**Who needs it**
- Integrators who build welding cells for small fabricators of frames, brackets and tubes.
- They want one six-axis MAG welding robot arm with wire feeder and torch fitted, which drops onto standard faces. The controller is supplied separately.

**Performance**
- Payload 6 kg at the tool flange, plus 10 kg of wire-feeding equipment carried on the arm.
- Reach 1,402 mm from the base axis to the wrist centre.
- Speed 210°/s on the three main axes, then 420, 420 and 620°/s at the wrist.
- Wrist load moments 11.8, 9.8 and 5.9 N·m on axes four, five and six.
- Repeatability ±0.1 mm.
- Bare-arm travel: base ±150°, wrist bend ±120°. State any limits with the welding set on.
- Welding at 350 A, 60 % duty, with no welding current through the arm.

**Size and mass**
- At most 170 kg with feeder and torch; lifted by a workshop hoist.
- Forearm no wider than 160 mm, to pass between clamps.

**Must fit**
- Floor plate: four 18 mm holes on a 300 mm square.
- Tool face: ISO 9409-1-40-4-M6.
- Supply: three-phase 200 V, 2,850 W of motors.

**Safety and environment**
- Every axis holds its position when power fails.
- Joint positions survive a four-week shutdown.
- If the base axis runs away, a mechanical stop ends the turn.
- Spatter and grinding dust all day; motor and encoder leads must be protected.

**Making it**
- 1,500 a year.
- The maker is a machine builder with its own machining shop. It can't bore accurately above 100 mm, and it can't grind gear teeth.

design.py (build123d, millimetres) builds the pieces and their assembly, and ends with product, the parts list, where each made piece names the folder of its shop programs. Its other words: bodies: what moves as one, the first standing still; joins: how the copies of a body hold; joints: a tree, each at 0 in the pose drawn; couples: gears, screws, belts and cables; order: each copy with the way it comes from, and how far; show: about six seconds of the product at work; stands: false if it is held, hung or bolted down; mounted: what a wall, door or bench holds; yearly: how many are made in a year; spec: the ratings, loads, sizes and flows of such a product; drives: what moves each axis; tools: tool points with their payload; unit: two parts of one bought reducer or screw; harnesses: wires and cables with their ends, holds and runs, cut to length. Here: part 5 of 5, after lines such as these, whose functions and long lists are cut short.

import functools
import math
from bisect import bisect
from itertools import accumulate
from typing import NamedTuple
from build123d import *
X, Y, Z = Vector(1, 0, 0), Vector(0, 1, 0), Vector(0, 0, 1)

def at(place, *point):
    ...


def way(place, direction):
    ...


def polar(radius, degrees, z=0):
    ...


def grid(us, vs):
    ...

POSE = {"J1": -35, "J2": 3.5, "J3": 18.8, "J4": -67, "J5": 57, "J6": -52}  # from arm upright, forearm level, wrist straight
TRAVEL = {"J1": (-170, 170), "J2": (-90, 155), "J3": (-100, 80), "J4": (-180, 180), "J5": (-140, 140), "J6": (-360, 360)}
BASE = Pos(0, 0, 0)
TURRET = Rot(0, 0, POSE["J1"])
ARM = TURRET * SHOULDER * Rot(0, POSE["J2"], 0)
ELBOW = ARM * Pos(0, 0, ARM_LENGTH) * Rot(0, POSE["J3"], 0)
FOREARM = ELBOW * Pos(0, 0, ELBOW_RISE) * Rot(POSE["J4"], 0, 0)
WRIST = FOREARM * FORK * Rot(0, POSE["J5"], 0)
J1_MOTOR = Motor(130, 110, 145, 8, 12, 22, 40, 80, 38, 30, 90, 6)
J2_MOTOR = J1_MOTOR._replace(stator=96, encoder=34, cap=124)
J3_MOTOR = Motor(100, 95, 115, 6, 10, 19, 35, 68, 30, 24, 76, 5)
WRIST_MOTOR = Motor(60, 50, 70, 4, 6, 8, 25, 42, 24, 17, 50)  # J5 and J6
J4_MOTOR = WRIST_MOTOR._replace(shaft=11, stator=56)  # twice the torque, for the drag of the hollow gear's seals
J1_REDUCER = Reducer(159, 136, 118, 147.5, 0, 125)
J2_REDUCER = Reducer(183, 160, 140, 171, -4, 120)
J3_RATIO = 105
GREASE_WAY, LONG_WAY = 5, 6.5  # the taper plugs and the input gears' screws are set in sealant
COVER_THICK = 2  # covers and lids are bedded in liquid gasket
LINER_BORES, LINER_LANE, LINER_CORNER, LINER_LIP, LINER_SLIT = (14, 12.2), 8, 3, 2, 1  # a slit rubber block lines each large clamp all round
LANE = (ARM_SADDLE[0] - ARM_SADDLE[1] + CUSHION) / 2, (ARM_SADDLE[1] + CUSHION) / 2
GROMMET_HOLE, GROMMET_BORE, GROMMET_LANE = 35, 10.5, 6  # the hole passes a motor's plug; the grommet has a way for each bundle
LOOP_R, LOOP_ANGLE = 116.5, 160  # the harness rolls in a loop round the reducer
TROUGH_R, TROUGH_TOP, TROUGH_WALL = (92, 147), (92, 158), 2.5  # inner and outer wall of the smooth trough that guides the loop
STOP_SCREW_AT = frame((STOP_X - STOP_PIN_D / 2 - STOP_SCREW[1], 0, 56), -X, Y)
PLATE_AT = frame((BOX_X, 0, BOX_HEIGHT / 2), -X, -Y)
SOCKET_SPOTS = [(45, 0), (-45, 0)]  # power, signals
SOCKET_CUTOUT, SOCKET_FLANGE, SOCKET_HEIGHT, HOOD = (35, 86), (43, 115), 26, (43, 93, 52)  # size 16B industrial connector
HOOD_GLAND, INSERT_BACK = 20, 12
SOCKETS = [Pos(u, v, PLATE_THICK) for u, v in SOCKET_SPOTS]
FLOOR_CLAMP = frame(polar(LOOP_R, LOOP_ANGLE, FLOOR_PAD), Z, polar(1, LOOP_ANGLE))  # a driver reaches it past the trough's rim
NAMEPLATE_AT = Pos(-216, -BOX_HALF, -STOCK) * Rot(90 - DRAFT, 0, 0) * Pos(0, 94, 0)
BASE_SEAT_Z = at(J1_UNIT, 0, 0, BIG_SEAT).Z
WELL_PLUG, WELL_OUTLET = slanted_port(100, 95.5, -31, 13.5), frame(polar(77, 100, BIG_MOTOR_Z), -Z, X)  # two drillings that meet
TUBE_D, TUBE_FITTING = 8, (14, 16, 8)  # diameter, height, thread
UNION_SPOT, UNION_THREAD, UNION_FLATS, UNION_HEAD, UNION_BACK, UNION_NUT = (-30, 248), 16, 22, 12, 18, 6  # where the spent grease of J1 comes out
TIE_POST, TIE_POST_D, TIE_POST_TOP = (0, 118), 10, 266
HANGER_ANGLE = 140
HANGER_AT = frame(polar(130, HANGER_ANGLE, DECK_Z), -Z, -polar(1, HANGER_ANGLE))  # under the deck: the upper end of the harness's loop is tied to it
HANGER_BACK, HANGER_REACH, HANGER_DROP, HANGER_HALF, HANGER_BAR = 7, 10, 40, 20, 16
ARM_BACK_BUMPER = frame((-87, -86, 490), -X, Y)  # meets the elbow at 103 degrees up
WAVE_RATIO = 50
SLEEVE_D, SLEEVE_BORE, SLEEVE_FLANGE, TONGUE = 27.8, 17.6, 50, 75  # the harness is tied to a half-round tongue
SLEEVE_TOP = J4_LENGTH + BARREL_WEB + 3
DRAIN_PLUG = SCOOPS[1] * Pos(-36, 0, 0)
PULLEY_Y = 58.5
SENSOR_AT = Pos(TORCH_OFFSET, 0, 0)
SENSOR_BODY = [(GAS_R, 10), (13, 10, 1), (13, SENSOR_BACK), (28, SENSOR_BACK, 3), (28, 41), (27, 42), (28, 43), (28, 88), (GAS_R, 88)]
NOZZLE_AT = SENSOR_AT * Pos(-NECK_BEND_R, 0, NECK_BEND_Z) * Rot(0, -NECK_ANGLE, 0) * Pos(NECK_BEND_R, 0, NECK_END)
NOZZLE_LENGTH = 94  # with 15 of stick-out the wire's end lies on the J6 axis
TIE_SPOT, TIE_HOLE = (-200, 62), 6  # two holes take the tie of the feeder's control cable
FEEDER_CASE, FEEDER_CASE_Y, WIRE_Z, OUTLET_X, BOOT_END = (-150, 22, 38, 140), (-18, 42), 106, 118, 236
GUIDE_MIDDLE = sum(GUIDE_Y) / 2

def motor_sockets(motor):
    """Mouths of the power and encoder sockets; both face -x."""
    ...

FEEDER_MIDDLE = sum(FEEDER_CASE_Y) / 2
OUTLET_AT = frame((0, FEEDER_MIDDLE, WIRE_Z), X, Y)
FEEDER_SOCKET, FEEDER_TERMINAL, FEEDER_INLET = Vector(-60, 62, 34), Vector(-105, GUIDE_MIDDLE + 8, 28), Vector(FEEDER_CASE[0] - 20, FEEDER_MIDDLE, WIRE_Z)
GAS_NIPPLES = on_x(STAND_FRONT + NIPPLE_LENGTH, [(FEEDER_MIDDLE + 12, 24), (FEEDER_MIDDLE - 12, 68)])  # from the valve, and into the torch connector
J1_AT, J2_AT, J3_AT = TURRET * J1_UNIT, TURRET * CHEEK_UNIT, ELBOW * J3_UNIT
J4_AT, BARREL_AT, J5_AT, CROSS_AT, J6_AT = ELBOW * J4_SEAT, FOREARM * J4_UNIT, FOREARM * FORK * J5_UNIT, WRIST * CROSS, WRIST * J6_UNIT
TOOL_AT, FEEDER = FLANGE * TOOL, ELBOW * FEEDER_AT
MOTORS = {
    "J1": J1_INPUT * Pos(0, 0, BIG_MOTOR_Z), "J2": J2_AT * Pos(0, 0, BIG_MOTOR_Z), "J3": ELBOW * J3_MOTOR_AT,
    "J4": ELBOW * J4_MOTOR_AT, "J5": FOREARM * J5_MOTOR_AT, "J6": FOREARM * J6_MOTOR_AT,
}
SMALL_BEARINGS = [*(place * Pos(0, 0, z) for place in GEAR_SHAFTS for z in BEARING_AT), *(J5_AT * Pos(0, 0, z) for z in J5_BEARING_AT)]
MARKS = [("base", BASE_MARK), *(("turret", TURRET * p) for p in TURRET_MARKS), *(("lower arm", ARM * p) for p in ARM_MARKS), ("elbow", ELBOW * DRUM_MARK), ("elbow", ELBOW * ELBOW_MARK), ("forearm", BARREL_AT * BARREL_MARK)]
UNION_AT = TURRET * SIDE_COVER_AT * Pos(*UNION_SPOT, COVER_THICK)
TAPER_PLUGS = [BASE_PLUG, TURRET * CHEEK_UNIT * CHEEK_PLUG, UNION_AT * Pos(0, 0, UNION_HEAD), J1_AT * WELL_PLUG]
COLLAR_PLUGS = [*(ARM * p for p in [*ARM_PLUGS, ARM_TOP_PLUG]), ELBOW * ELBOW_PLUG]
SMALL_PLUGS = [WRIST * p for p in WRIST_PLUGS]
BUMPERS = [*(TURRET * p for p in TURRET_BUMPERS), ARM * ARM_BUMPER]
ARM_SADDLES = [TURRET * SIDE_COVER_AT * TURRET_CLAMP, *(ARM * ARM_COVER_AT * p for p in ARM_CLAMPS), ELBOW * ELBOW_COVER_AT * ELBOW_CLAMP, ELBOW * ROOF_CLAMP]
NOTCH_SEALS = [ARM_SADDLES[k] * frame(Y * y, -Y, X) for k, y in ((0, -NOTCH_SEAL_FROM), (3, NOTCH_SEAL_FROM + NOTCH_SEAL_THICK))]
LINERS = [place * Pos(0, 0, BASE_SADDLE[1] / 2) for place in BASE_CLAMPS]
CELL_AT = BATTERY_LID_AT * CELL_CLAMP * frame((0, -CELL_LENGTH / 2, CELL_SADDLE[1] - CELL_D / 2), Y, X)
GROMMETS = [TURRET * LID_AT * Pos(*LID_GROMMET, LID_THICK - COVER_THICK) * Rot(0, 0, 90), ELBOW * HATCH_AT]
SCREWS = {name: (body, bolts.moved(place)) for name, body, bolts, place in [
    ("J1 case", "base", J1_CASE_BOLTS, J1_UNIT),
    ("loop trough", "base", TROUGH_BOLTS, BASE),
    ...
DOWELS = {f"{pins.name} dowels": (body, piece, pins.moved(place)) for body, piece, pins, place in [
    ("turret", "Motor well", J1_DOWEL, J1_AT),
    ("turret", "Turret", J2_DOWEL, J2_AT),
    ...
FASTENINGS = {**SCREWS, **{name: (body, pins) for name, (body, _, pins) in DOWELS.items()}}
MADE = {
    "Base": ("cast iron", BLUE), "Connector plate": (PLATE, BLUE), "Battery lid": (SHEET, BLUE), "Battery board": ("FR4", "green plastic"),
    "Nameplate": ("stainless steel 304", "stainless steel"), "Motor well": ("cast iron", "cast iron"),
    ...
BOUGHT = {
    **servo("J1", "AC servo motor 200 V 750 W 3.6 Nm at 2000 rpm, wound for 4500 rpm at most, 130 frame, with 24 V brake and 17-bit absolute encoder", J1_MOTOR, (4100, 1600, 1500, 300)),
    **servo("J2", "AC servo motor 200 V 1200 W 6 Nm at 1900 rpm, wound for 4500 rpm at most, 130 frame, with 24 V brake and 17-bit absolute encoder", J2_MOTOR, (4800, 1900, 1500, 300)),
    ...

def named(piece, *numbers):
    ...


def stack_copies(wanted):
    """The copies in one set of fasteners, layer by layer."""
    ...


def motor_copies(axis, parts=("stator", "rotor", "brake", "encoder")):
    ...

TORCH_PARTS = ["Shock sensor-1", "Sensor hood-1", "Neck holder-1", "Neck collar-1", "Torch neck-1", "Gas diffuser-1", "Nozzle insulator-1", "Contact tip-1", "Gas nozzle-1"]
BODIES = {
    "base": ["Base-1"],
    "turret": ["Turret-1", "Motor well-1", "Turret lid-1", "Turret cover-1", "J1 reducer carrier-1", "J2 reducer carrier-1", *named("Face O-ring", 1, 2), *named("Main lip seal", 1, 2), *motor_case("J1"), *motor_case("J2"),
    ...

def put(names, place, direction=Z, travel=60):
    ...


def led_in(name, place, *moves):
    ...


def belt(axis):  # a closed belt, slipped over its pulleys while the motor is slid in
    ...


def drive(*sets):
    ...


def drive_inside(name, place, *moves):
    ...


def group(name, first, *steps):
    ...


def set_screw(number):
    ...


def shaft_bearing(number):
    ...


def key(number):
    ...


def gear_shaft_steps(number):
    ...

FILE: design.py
def geared_motor(axis):
    return group(f"{axis} motor", motor_copies(axis), put(f"{axis} input gear-1", MOTORS[axis]), *drive(f"{axis} gear"))


def plated_motor(axis, number):
    return group(f"{axis} motor", motor_copies(axis), put(f"Motor plate-{number}", MOTORS[axis]), *drive(f"{axis} motor"))


def clamped_cover(cover, clamps, *fittings):
    """The cover is held off its opening while its clamps are screwed tight on the harness's marks, in plain view. It then goes on, and later comes off, with the clamps shut."""
    name, place = cover.lower(), ARM_SADDLES[clamps[0] - 1]
    clamping = [put(named("Clamp pad", *clamps), place), put(named("Arm clamp", *clamps), place, Z, 15), *drive(*(f"arm clamp {k}" for k in clamps))]
    return [group(name, f"{cover}-1", *fittings, *clamping), put(f"@{name}", place, -Z, 45), *drive(name)]


ORDER = [
    # J1 is built up from the floor
    group("battery", "Battery lid-1", put(named("Standoff", 1, 2, 3, 4), BASE), put("Battery board-1", BASE, -Z), *drive("board"),
          *(put(copy, BASE, -Z) for copy in ("Clamp pad-6", "Lithium cell-1", "Cell clamp-1")), *drive("cell")),
    group("J1 reducer", ["J1 reducer case-1", "J1 reducer carrier-1"], put("J1 O-ring-1", J1_AT)),
    group("well", "Motor well-1", put("Main lip seal-1", J1_AT), put("Face O-ring-1", J1_AT), *drive("J1 carrier dowels"), put("Taper grease plug-4", TAPER_PLUGS[-1], Z, 16), put("Tube fitting-1", J1_AT, -Z)),
    group("stop dog", "Stop dog-1", put("Stop pad-1", TURRET, Y), put("Stop pad-2", TURRET, -Y)),
    group("turret", "Turret-1", put("@well", J1_AT, Z, 140), put("Loop hanger-1", TURRET * HANGER_AT, Z, 120), put("@stop dog", J1_AT), *drive("well", "stop dog", "loop hanger")),
    {"put": ["Base-1"]}, put("@battery", BASE), *drive("battery lid"), put("Nameplate-1", NAMEPLATE_AT), put("@J1 reducer", BASE, Z, 170), *drive("J1 case"),
    put("Stop pin-1", BASE, Z, 150), put("Stop pin screw-1", STOP_SCREW_AT, Z, 20), put(named("Stop seal", 1, 2), BASE, Z, 20), put("Loop trough-1", BASE, Z, 170), *drive("loop trough"), put("Dust seal-1", BASE),
    # both harnesses are clamped and looped in the open drum; they are tied to the hanger and drawn through the deck while the turret hangs over it
    put("Clamp liner-1", BASE, Z, 160), led_in("Base clamp-1", FLOOR_CLAMP, Z * 45, X * -5, Z * 110), put(stack_copies("floor clamp")[0], BASE, Z, 160), put("@turret", BASE, Z, 170), *drive("J1 carrier"),
    *(led_in(copy, TURRET, Z * 30, Y * -130) for copy in ("Clamp liner-2", "Base clamp-2")), *drive_inside("deck clamp", TURRET, Z * 40, X * -28, Y * -130),
    # J2, and both motors; that of J1 passes the cheek and the lid's opening
    group("lower arm", ["J2 reducer case-1", "J2 reducer carrier-1"], put("J2 O-ring-1", J2_AT), put("Lower arm-1", J2_AT), *drive("J2 case", "J3 carrier dowels")),
    put("Main lip seal-2", J2_AT), put("Face O-ring-2", J2_AT), *drive("J2 carrier dowels"), put("@lower arm", J2_AT), *drive("J2 carrier"),
    geared_motor("J2"), put("@J2 motor", J2_AT, -Z, 130), *drive("J2 motor"),
    geared_motor("J1"), led_in("@J1 motor", TURRET, Z * 120, X * -25, Z * 220), *drive_inside("J1 motor", TURRET, Z * 185, X * -200),
    # J3 and J4; the belt hangs on the large pulley, and the motor's pulley is pushed into its loop
    geared_motor("J3"),
    group("J3 reducer", ["J3 reducer case-1", "J3 reducer carrier-1"], put("J3 O-ring-1", J3_AT, -Z), put("J3 output seal-1", J3_AT)),
    group("J4 gear", ["J4 circular spline-1", "J4 flexspline-1", "J4 wave generator-1"], put("Large pulley-1", J4_AT, -Z), set_screw(6)),
    group("J4 motor", motor_copies("J4"), put("Motor bracket-1", MOTORS["J4"]), *drive("J4 motor"), put("Motor pulley-1", MOTORS["J4"]), set_screw(4)),
    group("elbow", "Elbow housing-1", put("J3 lip seal-1", J3_AT, Z, 80), put("@J3 reducer", J3_AT, Z, 80), *drive("J3 case"), put("@J3 motor", J3_AT, -Z, 80), *drive("J3 motor"),
          put("@J4 gear", J4_AT), *drive("J4 case"), led_in("J4 belt-1", ELBOW, X * -20, Y * -200), led_in("@J4 motor", ELBOW, X * -20, Y * -130), *drive("J4 bracket"), led_in("Clamp pad-5", ELBOW, Z * -5, Y * -130)),
    put("J3 face O-ring-1", ELBOW, Y, 10), put("@elbow", ELBOW, Y, 30), *drive("J3 carrier"),
    put("Barrel-1", BARREL_AT), *drive("barrel", "forearm flange dowels"), put("Cable sleeve-1", BARREL_AT, Z, 150), *drive("sleeve"),
    # the harness is led on to the sleeve, and clamped to the roof through the elbow's side opening
    led_in("Arm clamp-5", ELBOW, Z * -5, X * -12, Y * -130), *drive("roof clamp"), put("Forearm-1", BARREL_AT), *drive("forearm"),
    # the wrist is built on the bench: the J6 mitre gear goes in, and its mesh is shimmed, through the open J5 seat; a thin sleeve guards each lip seal from the key seats
    group("J6 shaft", "Bearing cartridge-1", *gear_shaft_steps(2)),
    group("cross shaft", "Trunnion-1", put("Shaft seal-1", CROSS_AT, Z, 15), *gear_shaft_steps(1), put("Mitre gear-1", CROSS_AT, -Z, 20), set_screw(7)),
    group("tool flange", "Tool flange-1", *drive("J6 output dowels", "tool dowels")),
    group("fork bearing", "Bearing retainer-1", put(["Fork bearing inner ring-1", "Fork bearing outer ring-1"], CROSS_AT)),
    group("J5 generator", "Generator flange-1", put("J5 wave generator-1", J5_AT, -Z, 10), *drive("J5 generator")),
    group("J5 gear", ["J5 circular spline-1", "J5 flexspline-1"], shaft_bearing(5), put("@J5 generator", J5_AT, -Z)),
    group("J5 shaft", "J5 shaft-1", key(6)),
    group("J5 hub", "J5 hub-1", put("Shaft seal-2", J5_AT, -Z, 10), put("Hub O-ring-1", J5_AT, -Z, 20), shaft_bearing(6)),
    group("wrist", "Wrist body-1", put("@J6 shaft", J6_AT, Z, 70), *drive("cartridge"), led_in("Mitre gear-2", WRIST, X * -16, Y * 70), set_screw(8),
          put("J6 wave generator-1", J6_AT), *drive("J6 generator"), put("J6 O-ring-1", J6_AT), put(["J6 circular spline-1", "J6 flexspline-1"], J6_AT), put("Wrist ring-1", J6_AT), *drive("J6 case"),
          put("@tool flange", J6_AT), *drive("tool flange"), put("J5 O-ring-1", J5_AT), put("@J5 gear", J5_AT), *drive("J5 case"), put("Trunnion O-ring-1", CROSS_AT)),
    put("@wrist", WRIST, X, 120), put("@J5 hub", J5_AT), *drive("J5 output"), put("@J5 shaft", J5_AT, -Z, 130), put("Spacer ring-1", J5_AT), key(5),
    put("@cross shaft", CROSS_AT), *drive("trunnion"), put("@fork bearing", CROSS_AT), *drive("retainer"),
    plated_motor("J5", 1), put("@J5 motor", MOTORS["J5"], Z, 110), *drive("J5 plate"),
    plated_motor("J6", 2), put("@J6 motor", MOTORS["J6"], Z, 110), *drive("J6 plate"),
    put("Small pulley-1", J5_AT), set_screw(1), put("Middle pulley-1", J5_AT), set_screw(5), belt("J5"),
    put("Small pulley-2", CROSS_AT), set_screw(2), put("Small pulley-3", CROSS_AT), set_screw(3), belt("J6"),
    # stops, marks and earths; then the covers close over the harness
    *(put(f"Bumper-{k}", place, Z, 16) for k, place in enumerate(BUMPERS, 1)), put("Low bumper-1", ARM * ARM_BACK_BUMPER, Z, 16),
    *(step for k, (_, place) in enumerate(MARKS, 1) for step in (put(f"Zero mark-{k}", place, Z, 10), *drive(f"zero mark {k}"))),
    group("connector plate", "Connector plate-1", *(put([f"Socket housing-{k}", f"Socket insert-{k}"], PLATE_AT) for k in (1, 2)), *drive("power socket", "signal socket")),
    *drive("earth", "arm earth"), put("@connector plate", PLATE_AT), *drive("connector plate"),
    *(put(f"Notch seal-{k}", place, -Y, 30) for k, place in enumerate(NOTCH_SEALS, 1)),
    *clamped_cover("Turret cover", [1], put("Grease union-1", UNION_AT), put("Union nut-1", UNION_AT, -Z)), *clamped_cover("Arm cover", [2, 3]), *clamped_cover("Elbow cover", [4]),
    put("Turret lid-1", BASE, Z, 20), *drive("lid", "lid eye", "roof eye"), put("Grommet-1", GROMMETS[0], Z, 15),
    put("Elbow hatch-1", GROMMETS[1]), *drive("hatch"), put("Grommet-2", GROMMETS[1], Z, 15),
    put("Forearm cover-1", J5_AT), *drive("left cover"), put("Forearm cover-2", CROSS_AT), *drive("right cover"),
    # J1 to J3 are filled from one side until grease shows at the other; the wrist gets its metered charge
    *(put(f"{piece}-{k}", place, Z, 16) for piece, places in (("Grease plug", COLLAR_PLUGS), ("Taper grease plug", TAPER_PLUGS[:-1]), ("Small grease plug", SMALL_PLUGS)) for k, place in enumerate(places, 1)),
    *drive("air bleed"), put("Drain plug-1", FOREARM * DRAIN_PLUG, Z, 16),
    # welding equipment
    put("Feeder seat-1", ELBOW), *drive("feeder seat"), put("Feeder plate-1", FEEDER), *drive("feeder plate"), put("Cable guide-1", FEEDER, Z, 20), *drive("cable guide"), put("Clamp liner-3", FEEDER),
    put(named("Insulating bush", 1, 2, 3, 4), FEEDER), put("Wire feeder-1", FEEDER), put("Torch cable plug-1", FEEDER, X), *drive("feeder"),
    group("torch", "Torch post-1", *drive("shock sensor dowels"), put("Torch insulator-1", TOOL_AT, X, 20), put(TORCH_PARTS, TOOL_AT, X, 20),
          put(named("Torch bush", 1, 2), TOOL_AT, -X, 30), *drive("sensor"), put(named("Bush cap", 1, 2), TOOL_AT, -X, 10)),
    put("Torch bracket-1", TOOL_AT), *drive("tool", "post dowels"), put("@torch", TOOL_AT), *drive("post"),
    put("Base clamp-3", FEEDER), *drive("guide clamp"), put(named("Plug hood", 1, 2), PLATE_AT),
]

# ================================================================ wiring
# Amplifiers, brake supply and the stop circuit are in the controller's cabinet: a stop cuts motor and brake supply, and the brakes fall in.
# Rail         source                          reaches                                      by
# 200 V 3-ph   one amplifier for each axis     J1 6 A, J2 9.5 A (peak 17 and 25)            power socket's 40 A poles, AWG16 and AWG14, M23 plug
#                                              J3 3.6 A (peak 7.5)                          power socket, AWG20, M17 plug
#                                              J4 1.6 A, J5 and J6 0.9 A (peak 4.8 and 2.8) power socket, AWG22, Micro-Fit plug
# 24 V         one brake output for each axis  J1, J2 0.8 A, J3 0.6 A, J4 to J6 0.3 A       power socket, AWG24, the motor's plug
# Earth        power socket                    base, lower arm and each motor               AWG14 and AWG16 on M5 rings, the motor's plug
# 5 V          encoder inputs 1 to 6           each encoder 0.1 A, and its data pair        signal socket, screened twisted pairs, M12 or PH plug
# Screens      each encoder's case             the base's earth screw, and the cabinet      a pole each; a tail from each pole to a splice and an M5 ring
# 3.6 V        lithium cell, battery board     each encoder 30 uA                           AWG26 pair, the encoder's plug
# 24 V         the welding supply's feed drive feeder motor 3.3 A, its tacho, shock sensor  a screened cable of its own, outside the arm, M17 plug on the feeder
# 14 to 36 V   welding supply                  torch, 350 A at 60 % duty                    50 mm2 to the feeder and on to the torch; back through the work
SERVOS = {"J1": (J1_MOTOR, 16, 6, 0.8), "J2": (J2_MOTOR, 14, 9.5, 0.8), "J3": (J3_MOTOR, 20, 3.6, 0.6), "J4": (J4_MOTOR, 22, 1.6, 0.3), "J5": (WRIST_MOTOR, 22, 0.9, 0.3), "J6": (WRIST_MOTOR, 22, 0.9, 0.3)}
MOTOR_PLUGS = {J1_MOTOR.square: ("M23 6", "M12 8"), J3_MOTOR.square: ("M17 7", "M12 8"), WRIST_MOTOR.square: ("Micro-Fit 2x3", "JST PH 7")}
# The contacts of U, V, W, earth, brake + and brake -. A round plug's earth contact is bonded to its shell: the third of an M23 5+PE, the last of an M17 6+PE.
MOTOR_PINS = {"M23 6": (1, 2, 6, 3, 4, 5), "M17 7": (1, 2, 3, 7, 4, 5), "Micro-Fit 2x3": (1, 2, 3, 4, 5, 6)}
WELDING_AMPS = 270  # without end; 50 mm2 welding cable carries 285 in free air


def led(place, *points):
    return [list(at(place, p)) for p in points]


def end(copy, by, place, point, out, **more):
    return {"on": copy, "by": by, "at": list(at(place, point)), "out": list(way(place, out)), **more}


def open_end(place, point, out, body):
    return {"by": "open", "body": body, "at": list(at(place, point)), "out": list(way(place, out))}


def hold(place, point, along, **what):
    return {**what, "at": list(at(place, point)), "along": list(way(place, along))}


def run(cover, *via):
    return {"via": list(via), "cover": cover}


def servo_plugs(k):
    """The plug on each motor: k is 0 for power and brake, 1 for the encoder."""
    return {axis: end(motor_copies(axis)[2 + k], MOTOR_PLUGS[motor.square][k], MOTORS[axis], motor_sockets(motor)[k], -X,
                      row=list(way(MOTORS[axis], Y)), keyed="axis label", after="@elbow" if axis in ("J3", "J4") else f"@{axis} motor") for axis, (motor, *_) in SERVOS.items()}


def base_plug(k, piece, point, out, **more):
    return end(f"Socket housing-{k + 1}", "heavy-duty 43", PLATE_AT * SOCKETS[k], point, out, drawn=f"{piece}-{k + 1}", amps=10, keyed="coding pins", **more)


def base_socket(k):
    """The crimped contacts hang out of the rear window, and are pushed into the insert before its plate goes on."""
    return base_plug(k, "Socket insert", Z * -INSERT_BACK, -Z, after="@connector plate", fitted_in_place=True)


def earth_ring(name, k, out):
    bolts, screw = SCREWS[name][1], stack_copies(name)[-1][k]
    return end(screw, "ring M5", BASE, bolts.seats[k] - bolts.out * bolts.grip, out, row=list(bolts.out), after=screw)


def in_liner(k, lane, along):
    """In the larger (lane 1) or the smaller (lane -1) bore of a lined clamp."""
    return hold(LINERS[k - 1], X * -lane * LINER_LANE, along, by=f"Clamp liner-{k}", after=f"Base clamp-{k}")


def trunk_holds(lane):
    """Power (lane 1) and signals (lane -1) lie side by side in the same clamps."""
    return {
        "floor": in_liner(1, lane, -Y),
        "loop": hold(TURRET * HANGER_AT, (HANGER_REACH + COVER_THICK / 2 + 8.5 * lane, 5 * lane, HANGER_DROP - HANGER_BAR / 2), Y, tie="Loop hanger-1", after="@turret"),
        "deck": in_liner(2, lane, Y),
        "turret": hold(TURRET, (-10, -141 + 9 * lane, 202), X),
        "post": hold(TURRET, polar(TIE_POST_D, 30 * lane, TIE_POST_TOP - 10) + TIE_POST, Z, tie="Turret-1", after="@J1 motor"),
        **{name: hold(ARM_SADDLES[k - 1], (lane * LANE[0], 0, LANE[1]), -Y, by=f"Arm clamp-{k}", after=f"Arm clamp-{k}") for k, name in enumerate(("shoulder", "arm foot", "arm head", "elbow", "roof"), 1)},
        "forearm": hold(BARREL_AT, (-4.5 * lane, -3, SLEEVE_TOP + TONGUE - 8 + 3 * lane), Z, tie="Cable sleeve-1", after="Cable sleeve-1"),
    }


def rolling_loop(lane, length):
    """Along the trough's floor, up in a half turn, and back under the deck to the hanger."""
    radius, low, high = sum(TROUGH_R) / 2 + 4 - (LINER_LANE + 1) * lane, 27, 134
    rise, hanger = (high - low) / 2, HANGER_ANGLE + POSE["J1"]
    turn = (LOOP_ANGLE + hanger - math.degrees((length - math.pi * rise) / radius)) / 2
    bend = [(turn - math.degrees(p.X / radius), low + rise + p.Y) for p in (polar(rise, a) for a in range(-90, 91, 45))]
    legs = [[(turn + (start - turn) * k / 4, z) for k in (1, 2, 3)] for start, z in ((LOOP_ANGLE, low), (hanger, high))]
    return [length, *led(BASE, *(polar(radius, a, z) for a, z in [*legs[0][::-1], *bend, *legs[1]]))]


def through_sleeve(lane):
    """Only fine wires and two thin pairs pass J4, loose in their braids; they twist over 270 mm of its axis."""
    return led(J4_AT, *(polar(4.5 * lane, a, z) for a, z in ((170, -140), (160, -90), (150, -52), (135, 7), (120, 62))))


def cable(kind, name, to, first, cores, **more):
    """cores: pin at the far end, net, colour, amps."""
    return {"kind": kind, "from": "socket", "to": to, "cores": [[f"{name} {net}", str(first + pin), str(pin), colour, amps] for pin, net, colour, amps in cores], **more}


def motor_wires(axis):
    motor, gauge, amps, brake = SERVOS[axis]
    pins = MOTOR_PINS[MOTOR_PLUGS[motor.square][0]]
    cores = [("U", gauge, "red", amps), ("V", gauge, "white", amps), ("W", gauge, "black", amps), ("PE", gauge, "green-yellow", 0), ("BRAKE+", 24, "orange", brake), ("BRAKE-", 24, "blue", brake)]
    return [[f"{axis} {net}", f"socket.{POWER_POLES.index((axis, k)) + 1}", f"{axis}.{pins[k - 1]}", f"AWG{size} flex {colour}", load] for k, (net, size, colour, load) in enumerate(cores, 1)]


POWER_POLES = sorted(grid(SERVOS, range(1, 7)), key=lambda pole: pole not in grid(("J1", "J2"), (1, 2, 3)))  # the first six bear 40 A
SCREEN_PIN = 5
ENCODER_SUPPLY, ENCODER_DATA = [(1, "+5V", "brown", 0.1), (2, "0V", "white", 0.1)], [(3, "SD+", "green", 0.01), (4, "SD-", "yellow", 0.01), (SCREEN_PIN, "SCREEN", "screen", 0)]
# The lead to the cabinet has a pair for each supply and each data line, a core for each encoder's screen, and its own screen on the earth contact
ENCODER_LEAD = [*([f"{axis} {net}", str(6 * (k + 1) + pin), str(6 * (k + 1) + pin), "black" if pin == SCREEN_PIN else colour, amps] for k, axis in enumerate(SERVOS) for pin, net, colour, amps in ENCODER_SUPPLY + ENCODER_DATA),
                ["PE", "43", "43", "screen", 0]]
# The feeder's plug is an M17 7+PE. Its earth contact stays free, as the feeder is insulated from earth.
FEEDER_CORES = [(1, "M+", "red", 3.3), (2, "M-", "blue", 3.3), (3, "VALVE+", "brown", 0.2), (4, "VALVE-", "grey", 0.2), (5, "0V", "white", 0.03), (6, "TACHO", "green", 0.01), (7, "SHOCK", "pink", 0.02)]
PAST_J4 = ("J5", "J6")
GLAND = Z * (SOCKET_HEIGHT + HOOD[2] + HOOD_GLAND)
TORCH_AT = TOOL_AT * SENSOR_AT
HARNESSES = [
    {
        "name": "Power", "after": "Clamp liner-1",
        "ends": {
            "socket": base_socket(0), **servo_plugs(0),
            "earth": earth_ring("earth", 0, Z), "bond": earth_ring("earth", 1, Z), "arm earth": earth_ring("arm earth", 0, way(ARM, -Z)),
        },
        "holds": trunk_holds(1),
        "runs": [
            ["socket", 130, "earth"], ["bond", 255, *led(BASE, (-215, -50, 60), (-165, -52, 45), (-125, -25, 30)), "floor"], ["arm foot", 125, "arm earth"],
            run("sleeve", "socket", 255, *led(BASE, (-175, -58, 52), (-125, -35, 30)), "floor", *rolling_loop(1, 660), "loop", 194, *led(BASE, polar(123, 142, 172)), "deck", 96, "turret", 175, "shoulder", 370, "arm foot", 226, "arm head", 321, "elbow", 215, *led(ELBOW, (46, -126, 150), (6, -104, 156)), "roof"),
            run("braid", "turret", 110, "J1"),
            run("braid", "turret", 430, *led(TURRET, (66, -102, 195), (112, -40, 190), (112, 30, 190), (60, 105, 195)), "post"),
            run("sleeve", "post", 155, *led(GROMMETS[0], X * GROMMET_LANE), "J2"),
            run("braid", "roof", 85, "J4"),
            run("sleeve", "roof", 230, *led(GROMMETS[1], X * GROMMET_LANE), "J3"),
            run("braid", "roof", 345, *through_sleeve(1), "forearm"), run("braid", "forearm", 46, "J6"),
            run("braid", "forearm", 195, *led(FOREARM, (340, 8, 35), (405, 8, 35)), "J5"),
        ],
        "wires": [*(wire for axis in SERVOS for wire in motor_wires(axis)), ["PE", "socket.43", "earth.1", "AWG14 flex green-yellow"], ["PE", "bond.1", "arm earth.1", "AWG16 flex green-yellow"]],
    },
    {
        "name": "Signals", "after": "Clamp liner-1",
        "ends": {
            "socket": base_socket(1), **servo_plugs(1), "battery": {"board": "Battery board-1", "ref": "J2"},
            "earth": earth_ring("earth", 2, Z), "screens": {"by": "splice", "at": [-236, 22, 92], "along": list(-Y)},
        },
        "holds": trunk_holds(-1),
        "runs": [
            run("braid", "battery", 325, *led(BASE, (-218, -20, 115), (-185, -72, 85), (-140, -35, 45)), "floor"), ["socket", 65, "screens", 70, "earth"],
            run("sleeve", "socket", 290, *led(BASE, (-220, 15, 75), (-212, -32, 50), (-175, -48, 28), (-138, -28, 26)), "floor", *rolling_loop(-1, 738), "loop", 217, *led(BASE, polar(139, 135, 158), polar(140, 162, 184)), "deck", 108, "turret", 160, "shoulder", 376, "arm foot", 226, "arm head", 323, "elbow", 205, *led(ELBOW, (34, -126, 142), (-6, -110, 150)), "roof"),
            run("braid", "turret", 95, "J1"),
            run("braid", "turret", 475, *led(TURRET, (76, -118, 195), (128, -40, 190), (128, 30, 190), (64, 112, 195)), "post"),
            run("sleeve", "post", 215, *led(GROMMETS[0], X * -GROMMET_LANE), "J2"),
            run("braid", "roof", 175, "J4"),
            run("sleeve", "roof", 220, *led(GROMMETS[1], X * -GROMMET_LANE), "J3"),
            run("braid", "roof", 350, *through_sleeve(-1), "forearm"), run("braid", "forearm", 62, "J6"),
            run("braid", "forearm", 195, *led(FOREARM, (340, -8, -35), (405, -12, -35)), "J5"),
        ],
        "wires": [
            *([net, f"battery.{2 * k + pin}", f"{axis}.{5 + pin}", f"AWG26 flex {colour}", 0.001] for k, axis in enumerate(SERVOS) for pin, net, colour in ((1, "VBAT", "pink"), (2, "GND", "grey"))),
            *([f"{axis} {net}", f"socket.{6 * (k + 1) + pin}", f"{axis}.{pin}", f"AWG24 flex {colour}", amps] for k, axis in enumerate(SERVOS) if axis in PAST_J4 for pin, net, colour, amps in ENCODER_SUPPLY),
            *([f"{axis} SCREEN>PE", f"socket.{6 * (k + 1) + SCREEN_PIN}", "screens.1", "AWG24 flex green-yellow"] for k, axis in enumerate(SERVOS)),
            ["PE", "socket.43", "screens.1", "AWG14 flex green-yellow"], ["PE", "screens.1", "earth.1", "AWG14 flex green-yellow"],
        ],
        "cables": [cable("2x0.14 screened twisted pair robot cable", axis, axis, 6 * (k + 1), ENCODER_DATA, d=2.8) if axis in PAST_J4 else
                   cable("2x2x0.14 screened twisted pair robot cable", axis, axis, 6 * (k + 1), ENCODER_SUPPLY + ENCODER_DATA, d=4) for k, axis in enumerate(SERVOS)],
    },
    {
        "name": "Cell", "after": "Cell clamp-1",
        "ends": {"cell": end("Lithium cell-1", "lead", CELL_AT, Vector(), -Z), "board": {"board": "Battery board-1", "ref": "J1"}},
        "runs": [run("twisted", "cell", 60, "board")],
        "wires": [["CELL", "cell.1", "board.1", "AWG26 red", 0.001], ["GND", "cell.2", "board.2", "AWG26 black", 0.001]],
    },
    {
        "name": "Grease tube", "after": "@turret cover",
        "ends": {"well": end("Tube fitting-1", "fitting", J1_AT * WELL_OUTLET, Z * TUBE_FITTING[1], Z), "union": end("Grease union-1", "fitting", UNION_AT, Z * -UNION_BACK, -Z)},
        "runs": [["well", 155, "union"]],
        "cables": [{"kind": f"PU hose {TUBE_D}x{GREASE_WAY}", "d": TUBE_D, "from": "well", "to": "union"}],
    },
    *({
        "name": name,
        "ends": {"plug": base_plug(k, "Plug hood", GLAND, Z), "cabinet": open_end(BASE, (-640, -SOCKET_SPOTS[k][0] - 60, d / 2 + 1), Vector(2, 1, 0), "base")},
        "runs": [["plug", 290, "cabinet"]],
        "cables": [{"kind": kind, "d": d, "from": "plug", "to": "cabinet", **cores}],
    } for k, (name, kind, d, cores) in enumerate((("Motor cable", "37x1.5 screened cable", 22, {}), ("Encoder cable", "16x2x0.25 screened twisted pair cable", 15, {"cores": ENCODER_LEAD})))),
    {
        "name": "Welding cable", "after": "Wire feeder-1",
        "ends": {"feeder": end("Wire feeder-1", "screw", FEEDER, FEEDER_TERMINAL, -X), "supply": open_end(ELBOW, (-290, GUIDE_MIDDLE - 8, -110), Vector(-1, 0, 7), "elbow")},
        "holds": {"guide": in_liner(3, 1, Y)},
        "runs": [["feeder", 133, "guide", 315, "supply"]],
        "cables": [{"kind": "1x50 welding cable", "from": "feeder", "to": "supply", "amps": WELDING_AMPS}],
    },
    {
        "name": "Feeder cable", "after": "Wire feeder-1",
        "ends": {"socket": open_end(ELBOW, (-290, 70, -110), Vector(-1, 0, 7), "elbow"), "feeder": end("Wire feeder-1", "M17 8", FEEDER, FEEDER_SOCKET, Y, exit=list(way(FEEDER, -X)), keyed="insert coded apart from the J3 motor's plug")},
        "holds": {"plate": hold(FEEDER, (*TIE_SPOT, 4.5), -X, tie="Feeder plate-1")},
        "runs": [["feeder", 145, "plate", 330, "socket"]],
        "cables": [cable("7x0.5 screened cable", "Feeder", "feeder", 0, FEEDER_CORES)],
    },
    {
        "name": "Gas hose", "after": "Wire feeder-1",
        "ends": {"valve": end("Wire feeder-1", "fitting", FEEDER, FEEDER_TERMINAL + Y * 24, -X), "cylinder": open_end(ELBOW, (-290, GUIDE_MIDDLE + 8, -110), Vector(-1, 0, 7), "elbow")},
        "holds": {"guide": in_liner(3, -1, Y)},
        "runs": [run("sleeve", "valve", 139, "guide", 315, "cylinder")],
        "cables": [{"kind": "PU hose 12x8", "d": 12, "from": "valve", "to": "cylinder"}],
    },
    {
        "name": "Gas link", "after": "Wire feeder-1",
        "ends": {name: end("Wire feeder-1", "fitting", FEEDER, p, X) for name, p in zip(("valve", "connector"), GAS_NIPPLES)},
        "runs": [run("sleeve", "valve", 150, "connector")],
        "cables": [{"kind": "PU hose 6x4", "d": 6, "from": "valve", "to": "connector"}],
    },
    {
        "name": "Wire conduit", "after": "Wire feeder-1",
        "ends": {"inlet": end("Wire feeder-1", "fitting", FEEDER, FEEDER_INLET, -X), "reel": open_end(ELBOW, (-350, FEEDER_MIDDLE, -110), Vector(-1, 0, 7), "elbow")},
        "runs": [run("sleeve", "inlet", 480, "reel")],
        "cables": [{"kind": "wire liner hose", "d": 10, "from": "inlet", "to": "reel"}],
    },
    {
        "name": "Torch cable",
        "ends": {"feeder": end("Torch cable plug-1", "mould", FEEDER * OUTLET_AT, Z * BOOT_END, Z), "torch": end("Shock sensor-1", "mould", TORCH_AT, Z * SENSOR_BODY[0][1], -Z)},
        "runs": [run("blue sleeve", "feeder", 1200, *led(ELBOW, (335, 15, 405), (455, 40, 410), (560, 110, 370), (640, 200, 280), (690, 250, 140), (725, 190, 55), (735, 85, 40)), "torch")],
        "wires": [
            ["WELD", "feeder.3", "torch.3", "50 mm2 flex blue", WELDING_AMPS],
            *([f"SHOCK{pin}", f"feeder.{pin}", f"torch.{pin}", "AWG22 flex white", 0.02] for pin in (1, 2)),
        ],
        "cables": [{"kind": kind, "d": 12.5, "from": "feeder", "to": "torch"} for kind in ("gas hose", "wire liner hose")],
    },
]


def hinge(name, on, moves, place, axis=Z):
    travel = {"range": [end - POSE[name] for end in TRAVEL[name]]} if name in TRAVEL else {}
    return {"name": name, "type": "hinge", "on": on, "moves": moves, "at": list(place.position), "axis": list(way(place, axis)), **travel}


product = {
    "name": "Six-axis arc welding robot, 6 kg, 1402 mm",
    "yearly": 1500,
    "pieces": {**{name: {"folder": name.lower().replace(" ", "_"), "material": material, "finish": finish} for name, (material, finish) in MADE.items()}, **BOUGHT},
    "bodies": {body: members + [copy for name, (on, _) in FASTENINGS.items() if on == body for layer in stack_copies(name) for copy in layer] for body, members in BODIES.items()},
    "joins": [
        ["Nameplate-1", "Base-1", "glue"], ["Dust seal-1", "Base-1", "glue"], ["Notch seal-1", "Turret-1", "glue"], ["Notch seal-2", "Elbow housing-1", "glue"],
        *([f"Stop pad-{k}", "Stop dog-1", "glue"] for k in (1, 2)), *([f"Stop seal-{k}", "Base-1", "glue"] for k in (1, 2)), *([f"Bush cap-{k}", f"Torch bush-{k}", "press"] for k in (1, 2)),
        # The m6 dowels and the rubber rims of seals and grommets are sold oversize, and drawn at their nominal size
        *([copy, f"{piece}-1", "press"] for name, (_, piece, _) in DOWELS.items() for copy in stack_copies(name)[0]),
        ["Main lip seal-1", "Motor well-1", "press"], ["Main lip seal-2", "Turret-1", "press"], ["J3 lip seal-1", "Elbow housing-1", "press"], ["J3 output seal-1", "J3 reducer case-1", "press"],
        ["Shaft seal-1", "Trunnion-1", "press"], ["Shaft seal-2", "J5 hub-1", "press"], ["Grommet-1", "Turret lid-1", "press"], ["Grommet-2", "Elbow hatch-1", "press"], ["Fork bearing outer ring-1", "Bearing retainer-1", "press"],
        *([f"Clamp pad-{k}", f"{wall}-1", "glue"] for k, wall in enumerate(("Turret cover", "Arm cover", "Arm cover", "Elbow cover", "Elbow housing", "Battery lid"), 1)),
        *([f"Standoff-{k}", "Battery lid-1", "press"] for k in (1, 2, 3, 4)),  # self-clinching: their heads lie flush in the sheet
        *([f"Shaft bearing outer ring-{k}", f"{seat}-1", "glue"] for k, seat in enumerate(("Trunnion", "Trunnion", "Bearing cartridge", "Bearing cartridge", "J5 flexspline", "J5 hub"), 1)),
        *([f"Shaft bearing inner ring-{k}", shaft, "glue"] for k, shaft in enumerate(named("Gear shaft", 1, 1, 2, 2), 1)), ["Shaft bearing inner ring-6", "J5 shaft-1", "glue"],
    ],
    "joints": [
        hinge("J1", "base", "turret", Pos(0, 0, BASE_SEAT_Z)), hinge("J2", "turret", "lower arm", ARM, Y), hinge("J3", "lower arm", "elbow", ELBOW, Y),
        hinge("J4", "elbow", "forearm", J4_AT), hinge("J5", "forearm", "wrist", WRIST, Y), hinge("J6", "wrist", "flange", TOOL_AT),
        *(hinge(f"{axis} rotor", on, f"{axis} rotor", place) for (axis, place), on in zip(MOTORS.items(), ("turret", "turret", "elbow", "elbow", "forearm", "forearm"))),
        hinge("J4 input", "elbow", "J4 input", J4_AT), hinge("J5 input", "forearm", "J5 input", J5_AT * Pos(0, 0, PULLEY_Y)),
        hinge("J6 cross shaft", "wrist", "J6 cross shaft", SMALL_BEARINGS[1]), hinge("J6 input", "wrist", "J6 input", SMALL_BEARINGS[3]),
    ],
    "couples": [
        {"follows": "J1 rotor", "drive": "J1", "ratio": -J1_REDUCER.ratio, "between": ["J1 input gear-1", "J1 reducer carrier-1"], "unit": True},
        {"follows": "J2 rotor", "drive": "J2", "ratio": J2_REDUCER.ratio, "between": ["J2 input gear-1", "J2 reducer case-1"], "unit": True},
        {"follows": "J3 rotor", "drive": "J3", "ratio": J3_RATIO, "between": ["J3 input gear-1", "J3 reducer carrier-1"], "unit": True},
        *({"follows": f"{axis} input", "drive": axis, "ratio": -WAVE_RATIO, "between": [f"{axis} wave generator-1", f"{axis} flexspline-1"], "unit": True} for axis in ("J4", "J6")),
        {"follows": "J5 input", "drive": "J5", "ratio": WAVE_RATIO + 1, "between": ["J5 wave generator-1", "J5 circular spline-1"], "unit": True},
        {"follows": "J4 rotor", "drive": "J4 input", "between": ["Motor pulley-1", "Large pulley-1"], "belt": "J4 belt-1"},
        {"follows": "J5 rotor", "drive": "J5 input", "between": ["Small pulley-1", "Middle pulley-1"], "belt": "J5 belt-1"},
        {"follows": "J6 cross shaft", "drive": "J6 input", "ratio": -1, "between": ["Mitre gear-1", "Mitre gear-2"]},
        {"follows": "J6 rotor", "drive": "J6 cross shaft", "between": ["Small pulley-2", "Small pulley-3"], "belt": "J6 belt-1"},  # the rotor also makes up for each turn of J5
    ],
    # Motor torque x ratio x 0.8 (0.7 behind a belt), or the reducer's own rating where that is lower. J4: (0.64 x 1.5 - 0.56 of seal drag) x 50 x 0.84.
    # The speeds are those of short moves between seams: 4375, 4200 and 3675 rpm on the main motors, whose back EMF is then 160 V at most, and 5355 rpm at most on the small ones.
    "drives": [{"joint": axis, "by": motor_copies(axis)[:2], "rated": rated, "peak": peak, "speed": speed, "brake": True, **({"with": "J5"} if axis == "J6" else {})}
               for axis, rated, peak, speed in (("J1", 360, 1029, 210), ("J2", 576, 1500, 210), ("J3", 167, 412, 210), ("J4", 16.8, 50, 420), ("J5", 16.8, 39, 420), ("J6", 11.2, 33, 620))],
    "tools": [{"on": "Tool flange-1", "at": list(TOOL_AT.position), "payload_kg": 6}],
    "harnesses": HARNESSES,
    "order": ORDER,
    "show": [
        {"move": {"J2": -20, "J3": -15, "J4": 68, "J5": 20, "J6": 62}, "seconds": 1.2},
        {"move": {"J1": 70, "J2": 15, "J3": -5, "J4": 115, "J5": 0, "J6": 20}, "seconds": 1.3},
        {"move": {"J1": 30, "J2": 8, "J3": 3, "J4": 60, "J5": -5, "J6": 80}, "seconds": 2, "steady": True},
        {"move": {"J1": 0, "J2": -25, "J3": -90, "J4": 68, "J5": 0, "J6": 62}, "seconds": 1.2},
        {"move": {axis: 0 for axis in POSE}, "seconds": 1.2},
    ],
    "stands": False,
    "mounted": ["Base-1"],
    "spec": {"grams": 152000, "volts": 200, "watts": 2850, "mates": [["Base-1", "holes 300"], ["Tool flange-1", "PCD 40"]],
             "flows": [{"of": "shielding gas", "bar": 0.2, "in": list(at(TORCH_AT, 0, 0, SENSOR_BODY[0][1] + 3)), "out": list(at(TOOL_AT * NOZZLE_AT, 6, 0, NOZZLE_LENGTH - 5))}],
             "loads": [{"on": "Tool flange-1", "newtons": 60, "way": [0, 0, -1]}, {"on": "Feeder plate-1", "newtons": 100, "way": [0, 0, -1]}]},
}
